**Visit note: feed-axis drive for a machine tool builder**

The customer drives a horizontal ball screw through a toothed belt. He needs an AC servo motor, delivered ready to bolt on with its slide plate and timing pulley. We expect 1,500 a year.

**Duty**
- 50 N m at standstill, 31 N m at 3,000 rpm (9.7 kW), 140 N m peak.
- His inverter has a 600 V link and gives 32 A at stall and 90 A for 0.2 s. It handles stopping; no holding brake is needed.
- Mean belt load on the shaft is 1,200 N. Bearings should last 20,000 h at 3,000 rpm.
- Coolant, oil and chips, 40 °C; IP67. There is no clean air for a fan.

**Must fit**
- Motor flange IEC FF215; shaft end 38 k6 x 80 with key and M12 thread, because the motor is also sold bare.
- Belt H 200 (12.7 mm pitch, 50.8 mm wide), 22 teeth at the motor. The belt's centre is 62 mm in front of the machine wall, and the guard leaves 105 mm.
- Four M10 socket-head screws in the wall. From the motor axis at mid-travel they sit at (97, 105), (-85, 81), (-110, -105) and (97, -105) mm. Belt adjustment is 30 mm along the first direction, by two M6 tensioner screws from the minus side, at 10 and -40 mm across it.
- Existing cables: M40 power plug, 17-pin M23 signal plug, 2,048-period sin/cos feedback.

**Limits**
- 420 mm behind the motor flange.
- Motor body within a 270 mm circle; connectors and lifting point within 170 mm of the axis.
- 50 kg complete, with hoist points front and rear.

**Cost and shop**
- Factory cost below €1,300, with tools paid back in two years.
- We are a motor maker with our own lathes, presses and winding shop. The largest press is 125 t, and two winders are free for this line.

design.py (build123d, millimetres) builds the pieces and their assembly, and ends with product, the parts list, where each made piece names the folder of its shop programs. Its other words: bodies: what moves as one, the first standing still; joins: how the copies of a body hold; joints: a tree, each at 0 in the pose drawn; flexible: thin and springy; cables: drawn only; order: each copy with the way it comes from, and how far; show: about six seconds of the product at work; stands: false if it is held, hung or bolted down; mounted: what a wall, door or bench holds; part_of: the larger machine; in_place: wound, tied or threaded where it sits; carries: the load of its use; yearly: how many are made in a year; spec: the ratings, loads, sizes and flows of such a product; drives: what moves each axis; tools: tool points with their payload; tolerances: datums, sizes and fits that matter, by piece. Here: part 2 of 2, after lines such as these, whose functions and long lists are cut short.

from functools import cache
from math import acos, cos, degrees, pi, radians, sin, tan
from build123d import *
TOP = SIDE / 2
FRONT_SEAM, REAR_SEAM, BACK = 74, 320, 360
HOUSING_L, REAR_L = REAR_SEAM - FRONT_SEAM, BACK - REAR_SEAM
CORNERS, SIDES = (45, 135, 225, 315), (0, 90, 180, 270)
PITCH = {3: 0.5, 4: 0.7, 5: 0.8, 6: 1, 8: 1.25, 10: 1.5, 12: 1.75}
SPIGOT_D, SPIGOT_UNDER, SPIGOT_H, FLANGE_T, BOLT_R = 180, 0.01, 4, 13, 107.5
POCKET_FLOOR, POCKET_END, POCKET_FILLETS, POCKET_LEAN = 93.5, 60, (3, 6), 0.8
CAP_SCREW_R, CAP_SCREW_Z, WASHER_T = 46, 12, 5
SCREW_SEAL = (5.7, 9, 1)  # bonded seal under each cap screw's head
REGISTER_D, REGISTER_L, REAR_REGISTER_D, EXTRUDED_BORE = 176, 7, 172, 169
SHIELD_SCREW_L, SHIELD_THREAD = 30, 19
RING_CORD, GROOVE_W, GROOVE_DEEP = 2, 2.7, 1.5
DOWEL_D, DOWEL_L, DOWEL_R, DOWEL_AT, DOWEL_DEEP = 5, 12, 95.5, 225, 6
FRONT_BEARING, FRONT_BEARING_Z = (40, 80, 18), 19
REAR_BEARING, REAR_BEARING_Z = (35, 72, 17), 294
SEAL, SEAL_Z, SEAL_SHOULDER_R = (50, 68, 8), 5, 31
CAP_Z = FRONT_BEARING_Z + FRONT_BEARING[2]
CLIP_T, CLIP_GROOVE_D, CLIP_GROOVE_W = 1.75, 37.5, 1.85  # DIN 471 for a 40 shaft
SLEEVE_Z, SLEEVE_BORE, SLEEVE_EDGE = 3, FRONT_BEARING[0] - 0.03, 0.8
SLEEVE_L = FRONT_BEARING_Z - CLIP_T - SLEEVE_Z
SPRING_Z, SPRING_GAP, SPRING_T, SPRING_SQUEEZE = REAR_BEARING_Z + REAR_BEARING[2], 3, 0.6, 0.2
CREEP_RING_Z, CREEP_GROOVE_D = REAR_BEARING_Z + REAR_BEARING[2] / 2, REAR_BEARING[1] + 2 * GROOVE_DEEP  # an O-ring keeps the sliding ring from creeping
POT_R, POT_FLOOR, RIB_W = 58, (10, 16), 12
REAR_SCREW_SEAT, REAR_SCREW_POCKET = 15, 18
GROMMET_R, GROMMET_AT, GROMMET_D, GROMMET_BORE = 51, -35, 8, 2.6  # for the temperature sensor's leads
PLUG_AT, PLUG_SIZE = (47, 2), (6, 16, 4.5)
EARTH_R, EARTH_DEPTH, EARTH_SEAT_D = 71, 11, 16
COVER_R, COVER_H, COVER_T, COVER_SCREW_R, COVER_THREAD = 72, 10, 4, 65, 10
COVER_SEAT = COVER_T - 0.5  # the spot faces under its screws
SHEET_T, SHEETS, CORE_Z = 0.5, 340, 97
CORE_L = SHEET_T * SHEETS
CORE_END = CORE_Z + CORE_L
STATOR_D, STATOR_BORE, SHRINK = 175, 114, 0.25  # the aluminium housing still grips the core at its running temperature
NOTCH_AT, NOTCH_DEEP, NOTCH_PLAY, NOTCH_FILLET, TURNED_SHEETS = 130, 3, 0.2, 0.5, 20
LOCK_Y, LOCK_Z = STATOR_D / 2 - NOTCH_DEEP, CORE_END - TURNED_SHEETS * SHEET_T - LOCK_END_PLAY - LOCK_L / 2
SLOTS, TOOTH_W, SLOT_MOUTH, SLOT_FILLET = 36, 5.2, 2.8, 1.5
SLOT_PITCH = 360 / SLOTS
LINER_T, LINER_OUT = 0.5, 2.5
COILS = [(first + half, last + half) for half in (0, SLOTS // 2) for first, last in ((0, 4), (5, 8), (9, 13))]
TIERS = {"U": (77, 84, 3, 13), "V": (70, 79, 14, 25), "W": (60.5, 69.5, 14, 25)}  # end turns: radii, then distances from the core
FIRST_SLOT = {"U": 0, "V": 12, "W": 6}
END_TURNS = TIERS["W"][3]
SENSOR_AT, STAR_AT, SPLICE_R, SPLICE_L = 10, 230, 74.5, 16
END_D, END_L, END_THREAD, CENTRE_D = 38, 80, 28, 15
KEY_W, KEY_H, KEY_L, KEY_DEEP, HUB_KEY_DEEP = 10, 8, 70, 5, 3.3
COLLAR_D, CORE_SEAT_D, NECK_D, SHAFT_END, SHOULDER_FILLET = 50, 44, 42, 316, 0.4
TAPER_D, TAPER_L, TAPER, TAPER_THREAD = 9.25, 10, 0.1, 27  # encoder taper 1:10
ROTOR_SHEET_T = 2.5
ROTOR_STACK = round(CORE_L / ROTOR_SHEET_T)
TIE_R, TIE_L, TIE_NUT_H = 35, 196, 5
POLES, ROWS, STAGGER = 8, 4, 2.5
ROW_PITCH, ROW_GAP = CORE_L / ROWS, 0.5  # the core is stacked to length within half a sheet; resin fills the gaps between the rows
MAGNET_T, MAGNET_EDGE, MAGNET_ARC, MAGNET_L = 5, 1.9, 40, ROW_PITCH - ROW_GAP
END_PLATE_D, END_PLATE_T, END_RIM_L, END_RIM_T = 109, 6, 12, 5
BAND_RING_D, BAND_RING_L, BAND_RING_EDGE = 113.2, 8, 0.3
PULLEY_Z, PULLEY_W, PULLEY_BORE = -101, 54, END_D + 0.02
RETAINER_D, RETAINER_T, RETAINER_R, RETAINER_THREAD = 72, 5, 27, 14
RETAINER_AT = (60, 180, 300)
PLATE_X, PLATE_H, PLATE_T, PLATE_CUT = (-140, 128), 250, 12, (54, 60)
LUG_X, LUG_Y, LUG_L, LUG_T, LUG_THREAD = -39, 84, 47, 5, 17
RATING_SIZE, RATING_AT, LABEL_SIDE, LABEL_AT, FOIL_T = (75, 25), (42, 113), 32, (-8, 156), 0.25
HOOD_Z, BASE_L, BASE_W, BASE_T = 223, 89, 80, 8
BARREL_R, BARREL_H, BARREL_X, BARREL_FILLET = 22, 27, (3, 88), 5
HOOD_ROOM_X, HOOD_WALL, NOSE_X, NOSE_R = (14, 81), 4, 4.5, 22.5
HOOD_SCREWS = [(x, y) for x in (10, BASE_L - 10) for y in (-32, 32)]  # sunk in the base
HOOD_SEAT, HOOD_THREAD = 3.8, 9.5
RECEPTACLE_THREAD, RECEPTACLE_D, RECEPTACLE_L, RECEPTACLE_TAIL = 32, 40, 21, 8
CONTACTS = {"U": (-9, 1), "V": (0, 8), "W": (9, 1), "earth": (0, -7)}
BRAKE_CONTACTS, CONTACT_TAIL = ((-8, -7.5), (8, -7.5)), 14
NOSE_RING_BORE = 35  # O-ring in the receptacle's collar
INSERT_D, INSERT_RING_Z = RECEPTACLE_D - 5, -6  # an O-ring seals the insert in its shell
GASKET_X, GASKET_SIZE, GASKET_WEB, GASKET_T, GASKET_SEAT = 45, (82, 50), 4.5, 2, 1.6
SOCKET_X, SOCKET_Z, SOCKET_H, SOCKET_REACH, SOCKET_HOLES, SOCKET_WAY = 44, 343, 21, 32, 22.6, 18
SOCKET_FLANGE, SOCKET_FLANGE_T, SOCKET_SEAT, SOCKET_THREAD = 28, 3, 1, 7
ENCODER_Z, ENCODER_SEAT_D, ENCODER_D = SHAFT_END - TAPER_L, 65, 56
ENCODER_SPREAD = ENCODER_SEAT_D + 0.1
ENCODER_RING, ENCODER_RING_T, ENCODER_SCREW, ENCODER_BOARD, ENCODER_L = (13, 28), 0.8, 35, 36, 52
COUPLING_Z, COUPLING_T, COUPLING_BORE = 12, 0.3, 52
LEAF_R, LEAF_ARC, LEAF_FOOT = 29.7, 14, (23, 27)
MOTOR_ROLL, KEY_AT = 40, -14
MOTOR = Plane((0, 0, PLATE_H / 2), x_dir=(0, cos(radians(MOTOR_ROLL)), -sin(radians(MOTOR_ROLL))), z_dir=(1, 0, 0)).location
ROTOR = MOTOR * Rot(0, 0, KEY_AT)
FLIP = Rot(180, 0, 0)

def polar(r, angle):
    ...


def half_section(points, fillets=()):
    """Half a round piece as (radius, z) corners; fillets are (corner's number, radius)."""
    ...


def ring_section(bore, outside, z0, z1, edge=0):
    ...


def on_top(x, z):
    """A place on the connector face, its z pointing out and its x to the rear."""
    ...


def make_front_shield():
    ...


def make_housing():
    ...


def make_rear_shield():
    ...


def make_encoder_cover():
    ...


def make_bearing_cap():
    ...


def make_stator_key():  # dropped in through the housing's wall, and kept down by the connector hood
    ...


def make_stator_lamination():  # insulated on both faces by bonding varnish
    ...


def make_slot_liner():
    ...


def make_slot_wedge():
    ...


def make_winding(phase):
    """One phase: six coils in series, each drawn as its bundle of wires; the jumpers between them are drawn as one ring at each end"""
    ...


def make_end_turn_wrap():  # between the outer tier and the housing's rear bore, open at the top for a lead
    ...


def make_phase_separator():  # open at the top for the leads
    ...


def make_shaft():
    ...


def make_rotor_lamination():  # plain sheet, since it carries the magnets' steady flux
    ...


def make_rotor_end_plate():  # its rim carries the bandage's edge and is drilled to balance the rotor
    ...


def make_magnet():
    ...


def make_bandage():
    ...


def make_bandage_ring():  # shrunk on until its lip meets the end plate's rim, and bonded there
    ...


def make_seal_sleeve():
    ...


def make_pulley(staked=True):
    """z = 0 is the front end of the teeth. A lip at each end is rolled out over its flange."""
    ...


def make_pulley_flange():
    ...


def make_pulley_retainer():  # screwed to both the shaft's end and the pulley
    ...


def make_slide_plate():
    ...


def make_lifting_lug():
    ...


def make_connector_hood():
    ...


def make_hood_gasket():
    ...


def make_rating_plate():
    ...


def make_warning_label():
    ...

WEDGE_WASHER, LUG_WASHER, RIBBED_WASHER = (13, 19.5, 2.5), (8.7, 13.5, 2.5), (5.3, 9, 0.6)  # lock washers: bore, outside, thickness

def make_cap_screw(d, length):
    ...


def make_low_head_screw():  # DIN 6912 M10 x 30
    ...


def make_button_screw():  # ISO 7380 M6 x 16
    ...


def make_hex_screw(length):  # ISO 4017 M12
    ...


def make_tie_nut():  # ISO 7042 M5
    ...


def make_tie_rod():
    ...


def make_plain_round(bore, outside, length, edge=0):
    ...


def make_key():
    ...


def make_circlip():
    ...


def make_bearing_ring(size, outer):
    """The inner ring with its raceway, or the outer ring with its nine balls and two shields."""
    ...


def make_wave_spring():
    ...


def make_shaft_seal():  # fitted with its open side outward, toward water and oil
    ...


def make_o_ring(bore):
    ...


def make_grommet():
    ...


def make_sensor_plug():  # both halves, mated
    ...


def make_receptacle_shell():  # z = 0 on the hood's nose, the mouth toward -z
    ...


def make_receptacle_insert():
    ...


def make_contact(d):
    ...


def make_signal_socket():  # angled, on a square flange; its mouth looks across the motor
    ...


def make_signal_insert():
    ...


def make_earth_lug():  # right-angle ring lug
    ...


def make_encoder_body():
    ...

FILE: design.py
def make_encoder_coupling():  # a spring frame with four leaves: two opposite ones end on the body, the other two on the clamp ring
    t, (knee, tip) = COUPLING_T, LEAF_FOOT
    with BuildPart() as coupling:
        revolve(ring_section(COUPLING_BORE, 2 * (LEAF_R + t), COUPLING_Z, COUPLING_Z + t), Axis.Z)
        for angle, foot in zip(CORNERS, 2 * (ENCODER_D / 2, ENCODER_SPREAD / 2 - ENCODER_RING_T - t)):
            side = [(LEAF_R, COUPLING_Z), (LEAF_R, knee - 2), (foot, knee), (foot, tip)]
            revolve(Rot(0, 0, angle - LEAF_ARC / 2) * half_section([*[(r + t, z) for r, z in side], *side[::-1]]), Axis.Z, LEAF_ARC)
    return coupling.part


def make_encoder_clamp_ring():  # slit, and drawn as spread against its seat
    with BuildPart() as ring:
        revolve(Rot(0, 0, 93) * ring_section(ENCODER_SPREAD - 2 * ENCODER_RING_T, ENCODER_SPREAD, *ENCODER_RING), Axis.Z, 354)
        with Locations((*polar(30.5, 93), ENCODER_RING[1])):
            Cylinder(1.7, 4)  # the screw that spreads it
    return ring.part


def make_encoder_shaft():  # with its code disc
    tip = (TAPER_D - TAPER * TAPER_L) / 2
    with BuildPart() as shaft:
        revolve(half_section([(2.65, 0), (tip, 0), (TAPER_D / 2, TAPER_L), (TAPER_D / 2, 11.5), (8, 11.5), (8, 12.95), (6, 12.95), (6, 30.05), (9, 30.05), (9, 33),
                              (21, 33), (21, 34), (6, 34), (6, 42), (4.5, 42), (4.5, ENCODER_SCREW), (2.65, ENCODER_SCREW)]), Axis.Z)
    return shaft.part


def make_encoder_board():  # scanning chip, line drivers and the 12-pin plug
    with BuildPart() as board:
        revolve(ring_section(15, 52, 0, 1.6), Axis.Z)
        with BuildSketch(Plane.XY.offset(1.6)):
            with PolarLocations(16, 3, 0, 270):
                Rectangle(8, 10)
        extrude(amount=1.5)
        with BuildSketch(Plane.XY.offset(1.6)), Locations((0, -17)):
            Rectangle(16, 6)
        extrude(amount=9)
    return board.part


def make_encoder_cap():
    r = ENCODER_D / 2
    with BuildPart() as cap:
        revolve(half_section([(26.5, ENCODER_RING[1]), (r, ENCODER_RING[1]), (r, ENCODER_L), (6, ENCODER_L), (6, ENCODER_L - 1.5), (26.5, ENCODER_L - 1.5)], [(2, 3)]), Axis.Z)
        with BuildSketch(Plane.YZ), Locations((-17, ENCODER_BOARD + 7)):
            SlotOverall(9, 7)
        extrude(amount=r, mode=Mode.SUBTRACT)
    return cap.part


HOOD = MOTOR * on_top(0, HOOD_Z)
NOSE = MOTOR * Pos(0, TOP + BARREL_H, HOOD_Z + NOSE_X)
SOCKET = MOTOR * on_top(SOCKET_X, SOCKET_Z) * Pos(0, 0, -SOCKET_SEAT)

if __name__ == "__main__":
    stator_sheet, rotor_sheet, liner, wedge, magnet = make_stator_lamination(), make_rotor_lamination(), make_slot_liner(), make_slot_wedge(), make_magnet()
    end_plate, band_ring, rim, separator = make_rotor_end_plate(), make_bandage_ring(), make_pulley_flange(), make_phase_separator()
    cap_screw, cover_screw, hood_screw, socket_screw = (make_cap_screw(*size) for size in ((5, 30), (5, 12), (4, 12), (3, 8)))
    hex_screw, button_screw, tie_rod, tie_nut = make_hex_screw(30), make_button_screw(), make_tie_rod(), make_tie_nut()
    washer, dowel, power_pin, brake_pin = make_plain_round(13, 20, WASHER_T), make_plain_round(0, DOWEL_D, DOWEL_L, 0.5), make_contact(3.6), make_contact(2)
    shield_screw, screw_seal, ribbed_washer = make_low_head_screw(), make_plain_round(*SCREW_SEAL), make_plain_round(*RIBBED_WASHER)
    core_ends = (Pos(0, 0, CORE_Z) * FLIP, Pos(0, 0, CORE_END))
    assembly = Compound(children=[
        MOTOR * Pos(0, 0, FRONT_SEAM) * make_housing(),  # Housing-1
        MOTOR * make_front_shield(),  # Front shield-1
        MOTOR * Pos(0, 0, REAR_SEAM) * make_rear_shield(),  # Rear shield-1
        MOTOR * Pos(0, 0, BACK) * make_encoder_cover(),  # Encoder cover-1
        *[MOTOR * Pos(*polar(BOLT_R, a), POCKET_END) * FLIP * shield_screw for a in CORNERS],  # Shield screw
        *[MOTOR * Pos(*polar(BOLT_R, a), REAR_SEAM + REAR_SCREW_SEAT) * shield_screw for a in CORNERS],  # Shield screw
        *[MOTOR * Pos(*polar(DOWEL_R, DOWEL_AT), z - DOWEL_L / 2) * dowel for z in (FRONT_SEAM, REAR_SEAM)],  # Dowel
        *[MOTOR * Pos(*polar(COVER_SCREW_R, a), BACK + COVER_SEAT) * ribbed_washer for a in SIDES],  # Cover lock washer
        *[MOTOR * Pos(*polar(COVER_SCREW_R, a), BACK + COVER_SEAT + RIBBED_WASHER[2]) * cover_screw for a in SIDES],  # Cover screw
        MOTOR * Pos(0, 0, FRONT_SEAM + REGISTER_L / 2) * make_o_ring(REGISTER_D - 2 * GROOVE_DEEP),  # Front O-ring-1
        MOTOR * Pos(0, 0, REAR_SEAM - REGISTER_L / 2) * make_o_ring(REAR_REGISTER_D - 2 * GROOVE_DEEP),  # Rear O-ring-1
        MOTOR * Pos(0, 0, BACK - REGISTER_L / 2) * make_o_ring(2 * POT_R - 2 * GROOVE_DEEP),  # Cover O-ring-1
        MOTOR * Pos(0, 0, CREEP_RING_Z) * make_o_ring(CREEP_GROOVE_D - 2 * RING_CORD),  # Bearing O-ring-1
        *[MOTOR * Pos(0, 0, CORE_Z + k * SHEET_T) * Rot(0, 0, (90 if k < SHEETS - TURNED_SHEETS else 270) - NOTCH_AT) * stator_sheet for k in range(SHEETS)],  # Stator lamination
        MOTOR * on_top(0, LOCK_Z) * Pos(0, 0, LOCK_Y - TOP) * make_stator_key(),  # Stator key-1
        *[MOTOR * Pos(0, 0, CORE_Z - LINER_OUT) * Rot(0, 0, k * SLOT_PITCH) * liner for k in range(SLOTS)],  # Slot liner
        *[MOTOR * Pos(0, 0, CORE_Z) * Rot(0, 0, k * SLOT_PITCH) * wedge for k in range(SLOTS)],  # Slot wedge
        MOTOR * Pos(0, 0, CORE_Z) * Rot(0, 0, FIRST_SLOT["U"] * SLOT_PITCH) * make_winding("U"),  # Stator winding U-1
        MOTOR * Pos(0, 0, CORE_Z) * Rot(0, 0, FIRST_SLOT["V"] * SLOT_PITCH) * make_winding("V"),  # Stator winding V-1
        MOTOR * Pos(0, 0, CORE_Z) * Rot(0, 0, FIRST_SLOT["W"] * SLOT_PITCH) * make_winding("W"),  # Stator winding W-1
        *[MOTOR * Pos(0, 0, z) * separator for z in (CORE_Z - END_TURNS, CORE_END + TIERS["V"][2])],  # Phase separator
        MOTOR * Pos(0, 0, CORE_END) * make_end_turn_wrap(),  # End turn wrap-1
        MOTOR * Rot(0, 0, SENSOR_AT) * Pos(SPLICE_R, -SPLICE_L / 2, CORE_END + END_TURNS + 2) * Rot(-90, 0, 0) * make_plain_round(0, 4, SPLICE_L, 0.5),  # Temperature sensor-1
        MOTOR * Rot(0, 0, STAR_AT) * Pos(SPLICE_R, -SPLICE_L / 2, CORE_END + END_TURNS + 4.5) * Rot(-90, 0, 0) * make_plain_round(0, 9, SPLICE_L, 0.5),  # Star point-1
        MOTOR * Pos(0, 0, FRONT_BEARING_Z) * make_bearing_ring(FRONT_BEARING, True),  # Front bearing outer-1
        MOTOR * Pos(0, 0, REAR_BEARING_Z) * make_bearing_ring(REAR_BEARING, True),  # Rear bearing outer-1
        MOTOR * Pos(0, 0, CAP_Z) * make_bearing_cap(),  # Bearing cap-1
        *[MOTOR * Pos(*polar(CAP_SCREW_R, a), CAP_SCREW_Z) * FLIP * cap_screw for a in CORNERS],  # Cap screw
        *[MOTOR * Pos(*polar(CAP_SCREW_R, a), CAP_SCREW_Z) * screw_seal for a in CORNERS],  # Sealing washer
        MOTOR * Pos(0, 0, SPRING_Z - SPRING_SQUEEZE / 2) * make_wave_spring(),  # Wave spring-1
        MOTOR * Pos(0, 0, SEAL_Z + SEAL[2]) * FLIP * make_shaft_seal(),  # Shaft seal-1
        HOOD * make_connector_hood(),  # Connector hood-1
        HOOD * Pos(GASKET_X, 0, 0) * make_hood_gasket(),  # Hood gasket-1
        *[HOOD * Pos(x, y, HOOD_SEAT) * hood_screw for x, y in HOOD_SCREWS],  # Hood screw
        NOSE * make_receptacle_shell(),  # Power receptacle-1
        NOSE * Pos(0, 0, -GROOVE_DEEP / 2) * make_o_ring(NOSE_RING_BORE),  # Receptacle O-ring-1
        NOSE * make_receptacle_insert(),  # Power insert-1
        NOSE * Pos(0, 0, INSERT_RING_Z) * make_o_ring(INSERT_D - 2 * GROOVE_DEEP),  # Insert O-ring-1
        *[NOSE * Pos(*place) * power_pin for place in CONTACTS.values()],  # Power contact
        *[NOSE * Pos(*place) * brake_pin for place in BRAKE_CONTACTS],  # Spare contact
        MOTOR * Pos(0, EARTH_R, REAR_SEAM + POT_FLOOR[0] + 0.5) * FLIP * make_earth_lug(),  # Earth lug-1
        MOTOR * Pos(0, EARTH_R, REAR_SEAM + POT_FLOOR[0] - 0.5) * FLIP * ribbed_washer,  # Earth washer-1
        MOTOR * Pos(0, EARTH_R, REAR_SEAM + POT_FLOOR[0] - 0.5 - RIBBED_WASHER[2]) * FLIP * make_cap_screw(5, 10),  # Earth screw-1
        SOCKET * make_signal_socket(),  # Signal socket-1
        SOCKET * Pos(0, 12 - SOCKET_REACH, SOCKET_H) * Rot(90, 0, 0) * make_signal_insert(),  # Signal insert-1
        *[SOCKET * Pos(0, 0, SOCKET_FLANGE_T) * place * socket_screw for place in GridLocations(SOCKET_HOLES, SOCKET_HOLES, 2, 2)],  # Socket screw
        MOTOR * Pos(*polar(GROMMET_R, GROMMET_AT), REAR_SEAM + POT_FLOOR[0]) * make_grommet(),  # Grommet-1
        MOTOR * Pos(*PLUG_AT, REAR_SEAM + POT_FLOOR[1]) * make_sensor_plug(),  # Sensor plug-1
        MOTOR * Pos(0, 0, ENCODER_Z) * make_encoder_body(),  # Encoder body-1
        MOTOR * Pos(0, 0, ENCODER_Z) * make_encoder_coupling(),  # Encoder coupling-1
        MOTOR * Pos(0, 0, ENCODER_Z) * make_encoder_clamp_ring(),  # Encoder clamp ring-1
        MOTOR * Pos(0, 0, ENCODER_Z + ENCODER_BOARD) * make_encoder_board(),  # Encoder board-1
        MOTOR * Pos(0, 0, ENCODER_Z) * make_encoder_cap(),  # Encoder cap-1
        MOTOR * Pos(LUG_X, LUG_Y, BACK) * make_lifting_lug(),  # Lifting lug-1
        MOTOR * Pos(LUG_X, LUG_Y, BACK + LUG_T) * make_plain_round(*LUG_WASHER),  # Lug lock washer-1
        MOTOR * Pos(LUG_X, LUG_Y, BACK + LUG_T + LUG_WASHER[2]) * make_cap_screw(8, 20),  # Lug screw-1
        MOTOR * Pos(-TOP, *RATING_AT) * Rot(0, -90, 0) * make_rating_plate(),  # Rating plate-1
        MOTOR * Pos(-TOP, *LABEL_AT) * Rot(0, -90, 0) * make_warning_label(),  # Warning label-1
        MOTOR * Pos(0, 0, -PLATE_T) * Rot(0, 0, MOTOR_ROLL) * make_slide_plate(),  # Slide plate-1
        *[MOTOR * Pos(*polar(BOLT_R, a), FLANGE_T) * washer for a in CORNERS],  # Flange washer
        *[MOTOR * Rot(0, 0, a) * Pos(BOLT_R, 0, FLANGE_T + WASHER_T) * hex_screw for a in CORNERS],  # Flange screw
        ROTOR * make_shaft(),  # Shaft-1
        *[ROTOR * Pos(0, 0, CORE_Z + k * ROTOR_SHEET_T) * rotor_sheet for k in range(ROTOR_STACK)],  # Rotor lamination
        *[ROTOR * end * end_plate for end in core_ends],  # Rotor end plate
        *[ROTOR * Pos(*polar(TIE_R, a), CORE_Z + (CORE_L + TIE_L) / 2) * tie_rod for a in SIDES],  # Tie rod
        *[ROTOR * end * Pos(*polar(TIE_R, a), END_PLATE_T) * tie_nut for end in core_ends for a in SIDES],  # Tie nut
        *[ROTOR * Pos(0, 0, CORE_Z + ROW_GAP / 2 + row * ROW_PITCH) * Rot(0, 0, pole * 360 / POLES + STAGGER * (row // 2 - 0.5)) * magnet for row in range(ROWS) for pole in range(POLES)],  # Rotor magnet
        ROTOR * Pos(0, 0, CORE_Z) * make_bandage(),  # Bandage-1
        *[ROTOR * end * Pos(0, 0, END_RIM_L - BAND_RING_L) * band_ring for end in core_ends],  # Bandage ring
        ROTOR * Pos(0, 0, FRONT_BEARING_Z) * make_bearing_ring(FRONT_BEARING, False),  # Front bearing inner-1
        ROTOR * Pos(0, 0, REAR_BEARING_Z) * make_bearing_ring(REAR_BEARING, False),  # Rear bearing inner-1
        ROTOR * Pos(0, 0, FRONT_BEARING_Z - CLIP_T) * make_circlip(),  # Circlip-1
        ROTOR * Pos(0, 0, SLEEVE_Z) * make_seal_sleeve(),  # Seal sleeve-1
        ROTOR * Pos(0, 0, ENCODER_Z) * make_encoder_shaft(),  # Encoder shaft-1
        ROTOR * Pos(0, 0, ENCODER_Z + ENCODER_SCREW) * make_cap_screw(5, 50),  # Encoder screw-1
        ROTOR * Pos(END_D / 2 - KEY_DEEP, 0, -END_L / 2) * make_key(),  # Key-1
        ROTOR * Pos(0, 0, PULLEY_Z) * make_pulley(),  # Pulley-1
        *[ROTOR * Pos(0, 0, PULLEY_Z) * end * rim for end in (FLIP, Pos(0, 0, PULLEY_W))],  # Pulley flange
        ROTOR * Pos(0, 0, -END_L - RETAINER_T) * make_pulley_retainer(),  # Pulley retainer-1
        *[ROTOR * Pos(*polar(RETAINER_R, a), -END_L - RETAINER_T) * FLIP * button_screw for a in RETAINER_AT],  # Retainer screw
        ROTOR * Pos(0, 0, -END_L - RETAINER_T) * FLIP * make_plain_round(*WEDGE_WASHER),  # Lock washer-1
        ROTOR * Pos(0, 0, -END_L - RETAINER_T - WEDGE_WASHER[2]) * FLIP * make_hex_screw(25),  # Shaft screw-1
    ])


def at(x, y, z):
    return [round(v, 3) for v in (MOTOR * Pos(x, y, z)).position]


def way(x, y, z):
    return [round(v, 5) for v in (MOTOR * Pos(x, y, z)).position - MOTOR.position]


def copies(name, count, first=1):
    return [f"{name}-{k}" for k in range(first, first + count)]


def put(names, direction, travel):
    return {"put": [names] if isinstance(names, str) else names, "from": direction, "travel": travel}


def cable(d, colour, *points):
    return {"d": d, "finish": f"{colour} plastic", "through": [["frame", at(*point), way(*heading)] for point, heading in points]}


def to_contact(name, z):
    """A lead's way up through the housing's opening and forward to its contact."""
    x, y = CONTACTS[name]
    y += TOP + BARREL_H
    return ((x, y - 18, z), (0, 1, 0)), ((x, y, z - 18), (0, 0, -1)), ((x, y, HOOD_Z + NOSE_X + CONTACT_TAIL), (0, 0, -1))


def around(r, angle, z, sense=1):
    """A point behind the end turns, heading round the axis."""
    return (*polar(r, angle), CORE_END + END_TURNS + z), (*polar(sense, angle + 90), 0)


def made(folder, material, finish, **more):
    return {"folder": folder, "material": material, "finish": finish, **more}


FRONT, REAR, UP = [-1, 0, 0], [1, 0, 0], way(0, 1, 0)
GROMMET_XY = polar(GROMMET_R, GROMMET_AT)
PLUG_Z, HARNESS_Z = REAR_SEAM + POT_FLOOR[1] + PLUG_SIZE[2] / 2, ENCODER_Z + ENCODER_BOARD + 7
SENSOR_LEADS = (("white", -0.65), ("brown", 0.65))
PEAK_TORQUE, BELT_PULL = 140, 3150  # N m, and its pull in N at the pulley's pitch radius
GREY = "#7d8289 paint"
ENCODER = "optical encoder ERN 1387, 2048 sin/cos, 5 V 0.13 A, taper shaft, flexible stator coupling and expanding ring"
RECEPTACLE = "power connector M40 x 1.5, size 1.5, 6 potted pins, 630 V 75 A, sealed type IP67, kit of shell and grooved, latching insert"
SIGNAL = "signal connector M23 x 1, 17 pins, angled, with flange seal and harness"
WINDINGS = [f"Stator winding {phase}-1" for phase in "UVW"]
STATOR_SHEETS, ROTOR_SHEETS, MAGNETS = copies("Stator lamination", SHEETS), copies("Rotor lamination", ROTOR_STACK), copies("Rotor magnet", POLES * ROWS)

product = {
    "name": "AC servo motor, 50 N m, 3000 rpm, with slide plate and timing pulley",
    "yearly": 1500,
    "pieces": {
        "Housing": made("housing", "aluminium 6063-T6", GREY),
        "Front shield": made("front_shield", "aluminium A356", GREY),
        "Rear shield": made("rear_shield", "aluminium A356", GREY),
        "Encoder cover": made("encoder_cover", "aluminium A356", GREY),
        "Connector hood": made("connector_hood", "aluminium A356", GREY),
        "Hood gasket": made("hood_gasket", "rubber FKM", "black rubber"),
        "Bearing cap": made("bearing_cap", "structural steel S355", "zinc steel"),
        "Stator lamination": made("stator_lamination", "electrical steel M400-50A", "steel"),
        "Stator key": made("stator_key", "steel C45", "blackened steel"),
        "Slot liner": made("slot_liner", "PET", "#efe6cf plastic"),
        "Slot wedge": made("slot_wedge", "phenolic laminate", "#8a5a2b plastic"),
        "Shaft": made("shaft", "steel C45", "steel"),
        "Rotor lamination": made("rotor_lamination", "steel DC01", "steel"),
        "Rotor end plate": made("rotor_end_plate", "aluminium 6061-T6", "aluminium"),
        "Bandage ring": made("bandage_ring", "stainless steel 304", "stainless steel"),
        "Seal sleeve": made("seal_sleeve", "bearing steel 100Cr6", "steel"),
        "Pulley": made("pulley", "steel C45", "steel", set=True),
        "Pulley flange": made("pulley_flange", "steel DC01", "steel"),
        "Pulley retainer": made("pulley_retainer", "mild steel S235", "blackened steel"),
        "Slide plate": made("slide_plate", "mild steel S235", "#634a40 paint"),
        "Lifting lug": made("lifting_lug", "structural steel S355", "blackened steel"),
        "Rating plate": made("rating_plate", "PET", "#2c2e33 plastic"),
        "Warning label": made("warning_label", "PET", "#f0dc50 plastic"),
        **{name[:-2]: {"bought": "enamelled copper winding wire 1.0 mm, class F, 7 in hand, 400 V 32 A", "material": "copper", "finish": "copper", "grams": 1230} for name in WINDINGS},
        "Phase separator": {"bought": "aramid insulating tape 11 x 0.5", "material": "PET", "finish": "#efe6cf plastic", "grams": 2},
        "End turn wrap": {"bought": "aramid insulating tape 14 x 0.5", "material": "PET", "finish": "#efe6cf plastic", "grams": 3},
        "Temperature sensor": {"bought": "temperature sensor KTY84-130, sleeved, 2 mA", "finish": "black plastic", "grams": 1},
        "Star point": {"bought": "insulated crimp splice 25 mm2", "finish": "white plastic", "grams": 6},
        "Rotor magnet": {"bought": f"NdFeB N38UH arc magnet 35 x {MAGNET_L:g} x 5, nickel plated", "finish": "nickel", "grams": 46},
        "Bandage": {"bought": "glass and epoxy banding tape 0.08, wound to 0.4", "finish": "#c9b66b plastic", "grams": 50},
        **{f"Front bearing {ring}": {"bought": "ball bearing 6208-2Z/C3, 40 x 80 x 18", "finish": "steel", "grams": grams} for ring, grams in (("outer", 265), ("inner", 105))},
        **{f"Rear bearing {ring}": {"bought": "ball bearing 6207-2Z/C3, 35 x 72 x 17", "finish": "steel", "grams": grams} for ring, grams in (("outer", 210), ("inner", 80))},
        "Circlip": {"bought": "circlip DIN 471 40 x 1.75", "material": "spring steel", "finish": "blackened steel", "grams": 6, "flexible": True},
        "Wave spring": {"bought": "wave spring washer 71 x 61 x 0.6, free height 5, 190 N at 3", "material": "spring steel", "finish": "blackened steel", "grams": 5, "flexible": True},
        "Shaft seal": {"bought": "radial shaft seal DIN 3760 AS 50 x 68 x 8, FKM", "material": "rubber FKM", "finish": "black rubber", "grams": 22},
        "Front O-ring": {"bought": "ORING 173x2", "material": "rubber FKM"},
        "Rear O-ring": {"bought": "ORING 169x2", "material": "rubber FKM"},
        "Cover O-ring": {"bought": "ORING 113x2", "material": "rubber FKM"},
        "Bearing O-ring": {"bought": "ORING 71x2", "material": "rubber FKM"},
        "Receptacle O-ring": {"bought": f"ORING {NOSE_RING_BORE}x2", "material": "rubber FKM"},
        "Insert O-ring": {"bought": f"ORING {INSERT_D - 2 * GROOVE_DEEP:g}x2", "material": "rubber FKM"},
        "Sealing washer": {"bought": "bonded sealing washer M5, 5.7 x 9 x 1", "finish": "zinc steel", "grams": 0.3},  # its FKM lip is drawn as squeezed
        "Grommet": {"bought": "slit grommet 2.6 x 8 x 6", "material": "silicone", "finish": "black rubber", "grams": 1},
        "Sensor plug": {"bought": "keyed two-pole plug and socket, 2 mm pitch", "finish": "white plastic", "grams": 1},
        "Encoder body": {"bought": ENCODER, "finish": "aluminium", "grams": 130},
        "Encoder coupling": {"bought": ENCODER, "material": "stainless spring steel 301", "finish": "stainless steel", "grams": 2, "flexible": True},
        "Encoder clamp ring": {"bought": ENCODER, "material": "stainless spring steel 301", "finish": "stainless steel", "grams": 18, "flexible": True},
        "Encoder shaft": {"bought": ENCODER, "finish": "steel", "grams": 40},
        "Encoder board": {"bought": ENCODER, "finish": "#1f6b3a plastic", "grams": 15},
        "Encoder cap": {"bought": ENCODER, "finish": "aluminium", "grams": 45},
        "Power receptacle": {"bought": RECEPTACLE, "finish": "zinc", "grams": 75,
                             "threads": [{"male": True, "d": RECEPTACLE_THREAD, "pitch": 1.5, "from": [0, 0, 0], "to": [0, 0, RECEPTACLE_TAIL]}]},
        "Power insert": {"bought": RECEPTACLE, "material": "PBT-GF30 V0", "finish": "#1560a8 plastic", "grams": 20},
        "Power contact": {"bought": RECEPTACLE, "finish": "brass", "grams": 3},
        "Spare contact": {"bought": RECEPTACLE, "finish": "brass", "grams": 1},
        "Signal socket": {"bought": SIGNAL, "finish": "nickel", "grams": 90},
        "Signal insert": {"bought": SIGNAL, "finish": "black plastic", "grams": 5},
        "Earth lug": {"bought": "earth ring terminal M5, 6 mm2, right angle", "material": "copper", "finish": "tin", "grams": 3},
        "Key": {"bought": "parallel key DIN 6885 A 10 x 8 x 70", "material": "steel C45", "finish": "steel", "grams": 43},
        "Flange washer": {"bought": "hardened thick washer M12, 13 x 20 x 5", "finish": "zinc steel", "grams": 7},
        "Lock washer": {"bought": "wedge lock washer pair DIN 25201 M12, 13 x 19.5 x 2.5", "finish": "zinc steel", "grams": 3},
        "Earth washer": {"bought": "ribbed lock washer M5, 5.3 x 9 x 0.6", "finish": "zinc steel", "grams": 0.2},
        "Cover lock washer": {"bought": "ribbed lock washer M5, 5.3 x 9 x 0.6", "finish": "zinc steel", "grams": 0.2},
        "Lug lock washer": {"bought": "wedge lock washer pair DIN 25201 M8, 8.7 x 13.5 x 2.5", "finish": "zinc steel", "grams": 1.5},
        "Flange screw": {"bought": "ISO4017 M12x30"},
        "Shaft screw": {"bought": "ISO4017 M12x25"},
        "Shield screw": {"bought": "low head socket screw DIN 6912 M10 x 30", "finish": GREY, "grams": 24,
                         "threads": [{"male": True, "d": 10, "pitch": PITCH[10], "from": [0, 0, 0], "to": [0, 0, -SHIELD_SCREW_L]}]},
        "Lug screw": {"bought": "ISO4762 M8x20"},
        "Retainer screw": {"bought": "ISO7380 M6x16"},
        "Cap screw": {"bought": "ISO4762 M5x30", "finish": "zinc steel"},
        "Cover screw": {"bought": "ISO4762 M5x12"},
        "Earth screw": {"bought": "ISO4762 M5x10"},
        "Encoder screw": {"bought": "ISO4762 M5x50"},
        "Hood screw": {"bought": "ISO4762 M4x12", "finish": GREY},
        "Socket screw": {"bought": "ISO4762 M3x8"},
        "Tie rod": {"bought": f"ROD M5x{TIE_L}"},
        "Tie nut": {"bought": "all-metal lock nut ISO 7042 M5", "finish": "zinc steel", "grams": 1.3,
                    "threads": [{"male": False, "d": 5, "pitch": PITCH[5], "from": [0, 0, 0], "to": [0, 0, TIE_NUT_H]}]},
        "Dowel": {"bought": f"ISO2338 {DOWEL_D}x{DOWEL_L}"},
    },
    "bodies": {
        "frame": ["Housing-1"],
        "rotor": ["Shaft-1", *ROTOR_SHEETS, *MAGNETS, *copies("Rotor end plate", 2), *copies("Tie rod", 4), *copies("Tie nut", 8), "Bandage-1", *copies("Bandage ring", 2),
                  "Front bearing inner-1", "Rear bearing inner-1", "Circlip-1", "Seal sleeve-1", "Encoder shaft-1", "Encoder screw-1", "Key-1", "Pulley-1",
                  *copies("Pulley flange", 2), "Pulley retainer-1", *copies("Retainer screw", 3), "Lock washer-1", "Shaft screw-1"],
    },
    # Screws without a lock washer get medium threadlocker; the cap screws are tightened to 3 N m, the flange screws to 45.
    # The stator sheets are baked together by their varnish, shrunk in and keyed; impregnating resin bonds liners, coils and wedges.
    "joins": [
        *[[a, b, "glue"] for a, b in zip(STATOR_SHEETS, STATOR_SHEETS[1:])],
        *[[sheet, "Housing-1", "press"] for sheet in STATOR_SHEETS],
        *[[name, STATOR_SHEETS[0], "glue"] for name in copies("Slot liner", SLOTS)],
        *[[f"{name}-{(slot + first) % SLOTS + 1}", f"Stator winding {phase}-1", "glue"] for phase, first in FIRST_SLOT.items() for coil in COILS for slot in coil for name in ("Slot liner", "Slot wedge")],
        *[[name, "Stator winding V-1", "glue"] for name in (*copies("Phase separator", 2), "Temperature sensor-1", "Star point-1")],
        ["End turn wrap-1", "Stator winding U-1", "glue"],
        *[[name, "Shaft-1", "press"] for name in (*ROTOR_SHEETS, *copies("Rotor end plate", 2), "Front bearing inner-1", "Rear bearing inner-1", "Seal sleeve-1")],
        *[[name, ROTOR_SHEETS[(2 * (k // POLES) + 1) * ROTOR_STACK // (2 * ROWS)], "glue"] for k, name in enumerate(MAGNETS)],
        *[["Bandage-1", name, "glue"] for name in copies("Rotor end plate", 2)],
        *[[name, "Bandage-1", "press"] for name in copies("Bandage ring", 2)],
        *[[ring, plate, "glue"] for ring, plate in zip(copies("Bandage ring", 2), copies("Rotor end plate", 2))],
        *[["Pulley-1", name, "stake"] for name in copies("Pulley flange", 2)],
        *[[name, "Housing-1", "press"] for name in copies("Dowel", 2)],
        ["Front bearing outer-1", "Front shield-1", "press"],
        ["Shaft seal-1", "Front shield-1", "press"],
        ["Rear bearing outer-1", "Bearing O-ring-1", "press"],  # the O-ring only keeps it from creeping round: it still slides under the wave spring
        ["Encoder clamp ring-1", "Rear shield-1", "clamp"],
        ["Power insert-1", "Power receptacle-1", "snap"],
        ["Sensor plug-1", "Rear shield-1", "glue"],
        ["Rating plate-1", "Housing-1", "glue"],
        ["Warning label-1", "Housing-1", "glue"],
    ],
    "joints": [{"name": "rotor", "type": "hinge", "on": "frame", "moves": "rotor", "at": at(0, 0, FRONT_BEARING_Z + FRONT_BEARING[2] / 2), "axis": REAR}],
    "drives": [{"joint": "rotor", "by": ["Stator winding U-1", "Rotor magnet-1"], "rated": 31, "peak": PEAK_TORQUE, "speed": 18000, "brake": False}],
    "tools": [{"on": "Pulley-1", "at": at(0, 0, PULLEY_Z + PULLEY_W / 2), "payload_kg": 0}],
    # Power: inverter in the machine's cabinet, 600 V link, 22.5 A rated, 32 A stall, 90 A for 0.2 s; it also holds fuses, overload trip and stop circuit.
    #   Contacts U, V, W - 6 mm2 leads - windings - star point. Earth contact - 6 mm2 lead - its own screw in the rear shield. No brake, no fan.
    # Signals: 5 V 0.13 A from the inverter's encoder input - signal socket - 16-core harness - encoder board.
    #   2 mA from its temperature input - signal socket - two 0.25 mm2 leads - plug in the encoder's pot - grommet - KTY84 on the end turns.
    "cables": [
        cable(4, "black", ((CONTACTS["U"][0], 83, CORE_END + 8), (0, 1, 0)), *to_contact("U", CORE_END + 8)),
        cable(4, "blue", ((CONTACTS["V"][0], 78, CORE_END + 17), (0, 1, 0)), *to_contact("V", CORE_END + 17)),
        cable(4, "red", ((CONTACTS["W"][0], 68.5, CORE_END + 22), (0, 1, 0)), *to_contact("W", CORE_END + 22)),
        cable(4, "#7fb327", ((0, EARTH_R - 8, REAR_SEAM - 1), (0, 0, -1)), ((-4.5, 86, CORE_END + 30), (0, 1, 0)), ((-4.5, 100, CORE_END + 30), (0, 1, 0)),
              ((-4.5, 116, CORE_END + 14), (0, 0, -1)), ((-4.5, 116, CORE_END - 2), (0, 0, -1)), to_contact("earth", CORE_END)[-1]),
        cable(4, "black", ((*polar(81.5, STAR_AT - 28), CORE_END + TIERS["U"][3]), (0, 0, 1)), around(79, STAR_AT - 15, 5), around(SPLICE_R + 2, STAR_AT - 6, 5)),
        cable(4, "blue", ((*polar(SPLICE_R - 1, STAR_AT - 32), CORE_END + END_TURNS), (0.3, -0.8, 0.5)), around(SPLICE_R - 2, STAR_AT - 6, 4)),
        cable(4, "red", ((*polar(66, STAR_AT + 36), CORE_END + END_TURNS), (-0.9, 0, 0.45)), around(SPLICE_R, STAR_AT + 6, 4.5, -1)),
        *[cable(1.2, colour, around(SPLICE_R + side, SENSOR_AT - 6, 2, -1), ((62 + side, -19, REAR_SEAM - 14), (-0.5, -0.5, 0.7)),
                *[((GROMMET_XY[0] + side, GROMMET_XY[1], REAR_SEAM + z), (0, 0, 1)) for z in (POT_FLOOR[0] - 3, POT_FLOOR[1] + 3)],
                ((GROMMET_XY[0] + 2 + side, GROMMET_XY[1] + 7, PLUG_Z + 7), (0.3, 1, 0)),
                ((PLUG_AT[0] + side, PLUG_AT[1] - PLUG_SIZE[1] / 2, PLUG_Z), (0, 1, 0))) for colour, side in SENSOR_LEADS],
        *[cable(1.2, colour, ((PLUG_AT[0] + side, PLUG_AT[1] + PLUG_SIZE[1] / 2, PLUG_Z), (0, 1, 0)),
                *[((PLUG_AT[0] + side, y, SOCKET_Z - 3), (0, 1, 0)) for y in (30, TOP - SOCKET_SEAT)]) for colour, side in SENSOR_LEADS],
        cable(4.5, "grey", *[((x, -17, HARNESS_Z), (1, 0, 0)) for x in (8, 25)], ((SOCKET_X - 1, 1, HARNESS_Z), (0, 1, 0)),
              *[((SOCKET_X - 1, y, SOCKET_Z + 2), (0, 1, 0)) for y in (30, TOP - SOCKET_SEAT)]),
    ],
    "order": [
        {"put": ["Housing-1"]},
        {"group": "stator", "steps": [
            {"put": [STATOR_SHEETS[0]]},
            *[put(sheet, REAR, 10) for sheet in STATOR_SHEETS[1:]],
            put(copies("Slot liner", SLOTS), REAR, 190),
            {"put": [WINDINGS[0]], "in_place": "wound"},  # the coils are wound on a former and drawn in through the slot mouths
            {"put": [WINDINGS[1]], "in_place": "wound"},
            {"put": copies("Phase separator", 2), "in_place": "wound"},
            {"put": [WINDINGS[2]], "in_place": "wound"},
            put(copies("Slot wedge", SLOTS), REAR, 210),
            {"put": ["End turn wrap-1"], "in_place": "wound"},
            put(["Temperature sensor-1", "Star point-1"], REAR, 30)]},
        put("@stator", FRONT, 250),  # into the housing, warmed to 150 C
        put("Stator key-1", UP, 20),
        put("Dowel-1", FRONT, 20),
        put("Dowel-2", REAR, 20),

        {"group": "rotor", "steps": [
            {"put": ["Shaft-1"]},  # it stands in the press on its collar's front shoulder
            {"group": "rotor core", "steps": [
                {"put": ["Rotor end plate-1"]},
                *[put(sheet, REAR, 10) for sheet in ROTOR_SHEETS],
                put("Rotor end plate-2", REAR, 20),
                put(copies("Tie rod", 4), REAR, 200),
                put(copies("Tie nut", 4), FRONT, 30),
                put(copies("Tie nut", 4, 5), REAR, 30)]},
            put("@rotor core", REAR, 240),  # warmed to 150 C, and pushed home by a sleeve on the rear end plate, inside the nuts
            *[put(name, way(*polar(1, KEY_AT + k * 360 / POLES), 0), 40) for k, name in enumerate(MAGNETS)],
            {"put": ["Bandage-1"], "in_place": "wound"},
            put("Bandage ring-1", FRONT, 190),
            put("Bandage ring-2", REAR, 60),
            put(["Rear bearing inner-1", "Rear bearing outer-1"], REAR, 40),
            {"group": "drive end", "steps": [
                {"put": ["Front shield-1"]},
                put(["Front bearing inner-1", "Front bearing outer-1"], REAR, 80),
                put("Bearing cap-1", REAR, 60),
                put(copies("Sealing washer", 4), FRONT, 30),
                put(copies("Cap screw", 4), FRONT, 60),
                put("Front O-ring-1", REAR, 20)]},
            put("@drive end", FRONT, 180),
            put("Circlip-1", FRONT, 110),
            put("Seal sleeve-1", FRONT, 110),
            put("Shaft seal-1", FRONT, 110)]},
        put("@rotor", FRONT, 260),
        *[{"put": [name], "path": [way(0, 0, -32), way(*polar(40, a), 0)]} for name, a in zip(copies("Shield screw", 4), CORNERS)],
        {"group": "rear end", "steps": [
            {"put": ["Rear shield-1"]},
            put("Rear O-ring-1", FRONT, 40),
            put("Earth lug-1", FRONT, 50),
            put("Earth washer-1", FRONT, 50),
            put("Earth screw-1", FRONT, 60),
            put("Wave spring-1", FRONT, 40),
            put("Bearing O-ring-1", FRONT, 30)]},
        put("@rear end", REAR, 60),
        put(copies("Shield screw", 4, 5), REAR, 70),
        put("Grommet-1", REAR, 40),
        put(["Encoder body-1", "Encoder coupling-1", "Encoder clamp ring-1", "Encoder shaft-1", "Encoder board-1", "Encoder cap-1"], REAR, 70),
        put("Encoder screw-1", REAR, 80),
        put(["Signal socket-1", "Signal insert-1"], UP, 40),
        put(copies("Socket screw", 4), UP, 45),
        put("Sensor plug-1", REAR, 40),
        put("Hood gasket-1", UP, 30),
        {"group": "power connector", "steps": [
            {"put": ["Connector hood-1"]},
            {"group": "receptacle", "steps": [
                {"put": ["Power insert-1", *copies("Power contact", 4), *copies("Spare contact", 2)]},
                put("Insert O-ring-1", REAR, 25),
                put("Power receptacle-1", REAR, 40),
                put("Receptacle O-ring-1", REAR, 20)]},
            put("@receptacle", FRONT, 40)]},
        put("@power connector", UP, 50),
        put(copies("Hood screw", 4), UP, 60),
        {"group": "cover", "steps": [{"put": ["Encoder cover-1"]}, put("Cover O-ring-1", FRONT, 20)]},
        put("@cover", REAR, 30),
        put(copies("Cover lock washer", 4), REAR, 30),
        put(copies("Cover screw", 4), REAR, 30),
        put("Lifting lug-1", REAR, 30),
        put("Lug lock washer-1", REAR, 30),
        put("Lug screw-1", REAR, 40),
        put(["Rating plate-1", "Warning label-1"], way(-1, 0, 0), 30),
        put("Slide plate-1", FRONT, 100),
        *[step for k, a in enumerate(CORNERS, 1) for step in (
            {"group": f"flange screw {k}", "steps": [{"put": [f"Flange screw-{k}"]}, put(f"Flange washer-{k}", FRONT, 40)]},
            {"put": [f"@flange screw {k}"], "path": [way(0, 0, 26), way(*polar(40, a), 0)]})],
        put("Key-1", way(*polar(1, KEY_AT), 0), 20),
        {"group": "pulley", "steps": [
            {"put": ["Pulley-1"]},
            put("Pulley flange-1", FRONT, 20),
            put("Pulley flange-2", REAR, 20),
            put("Pulley retainer-1", FRONT, 40),
            put(copies("Retainer screw", 3), FRONT, 50)]},
        put("@pulley", FRONT, 60),
        put("Lock washer-1", FRONT, 40),
        put("Shaft screw-1", FRONT, 60),
    ],
    "show": [{"move": {"rotor": 90}, "seconds": 1}, {"move": {"rotor": 180}, "seconds": 1}, {"move": {"rotor": 540}, "seconds": 2.5, "steady": True}, {"move": {"rotor": 360}, "seconds": 1.5}],
    "stands": False,
    "mounted": ["Slide plate-1"],  # the four M10 screws in its slots, the tensioner, the belt and its guard belong to the machine
    "part_of": "machine tool feed axis",
    "carries": [{"on": ["Pulley-1"], "newtons": BELT_PULL, "way": [0, 1, 0]}],
    "tolerances": {
        # Both cores stay tight over the whole band
        "Housing": {"features": [{"at": [(STATOR_D - SHRINK) / 2, 0, HOUSING_L / 2], "size": [-0.04, 0]}]},
        "Stator lamination": {"features": [{"at": [STATOR_D / 2, 0, SHEET_T / 2], "size": [-0.05, 0.075]}]},
        "Rotor lamination": {"features": [{"at": [-CORE_SEAT_D / 2, 0, ROTOR_SHEET_T / 2], "size": [-0.05, 0.025]}]},
        # Shaft end and journals are drawn in the middle of k6
        "Shaft": {"features": [{"at": [-d / 2 - 0.005, 0, z], "size": "js6"} for d, z in (
            (END_D, -END_L / 2), (FRONT_BEARING[0], SLEEVE_Z + SLEEVE_L / 2), (FRONT_BEARING[0], FRONT_BEARING_Z + FRONT_BEARING[2] / 2), (REAR_BEARING[0], CREEP_RING_Z))]},
    },
    "spec": {"grams": 45000, "volts": 400, "watts": 9700, "ip": 67, "mates": [["Front shield-1", "PCD 215"], ["Shaft-1", "M12"]],
             "loads": [{"joint": "rotor", "newton_metres": PEAK_TORQUE}]},
}
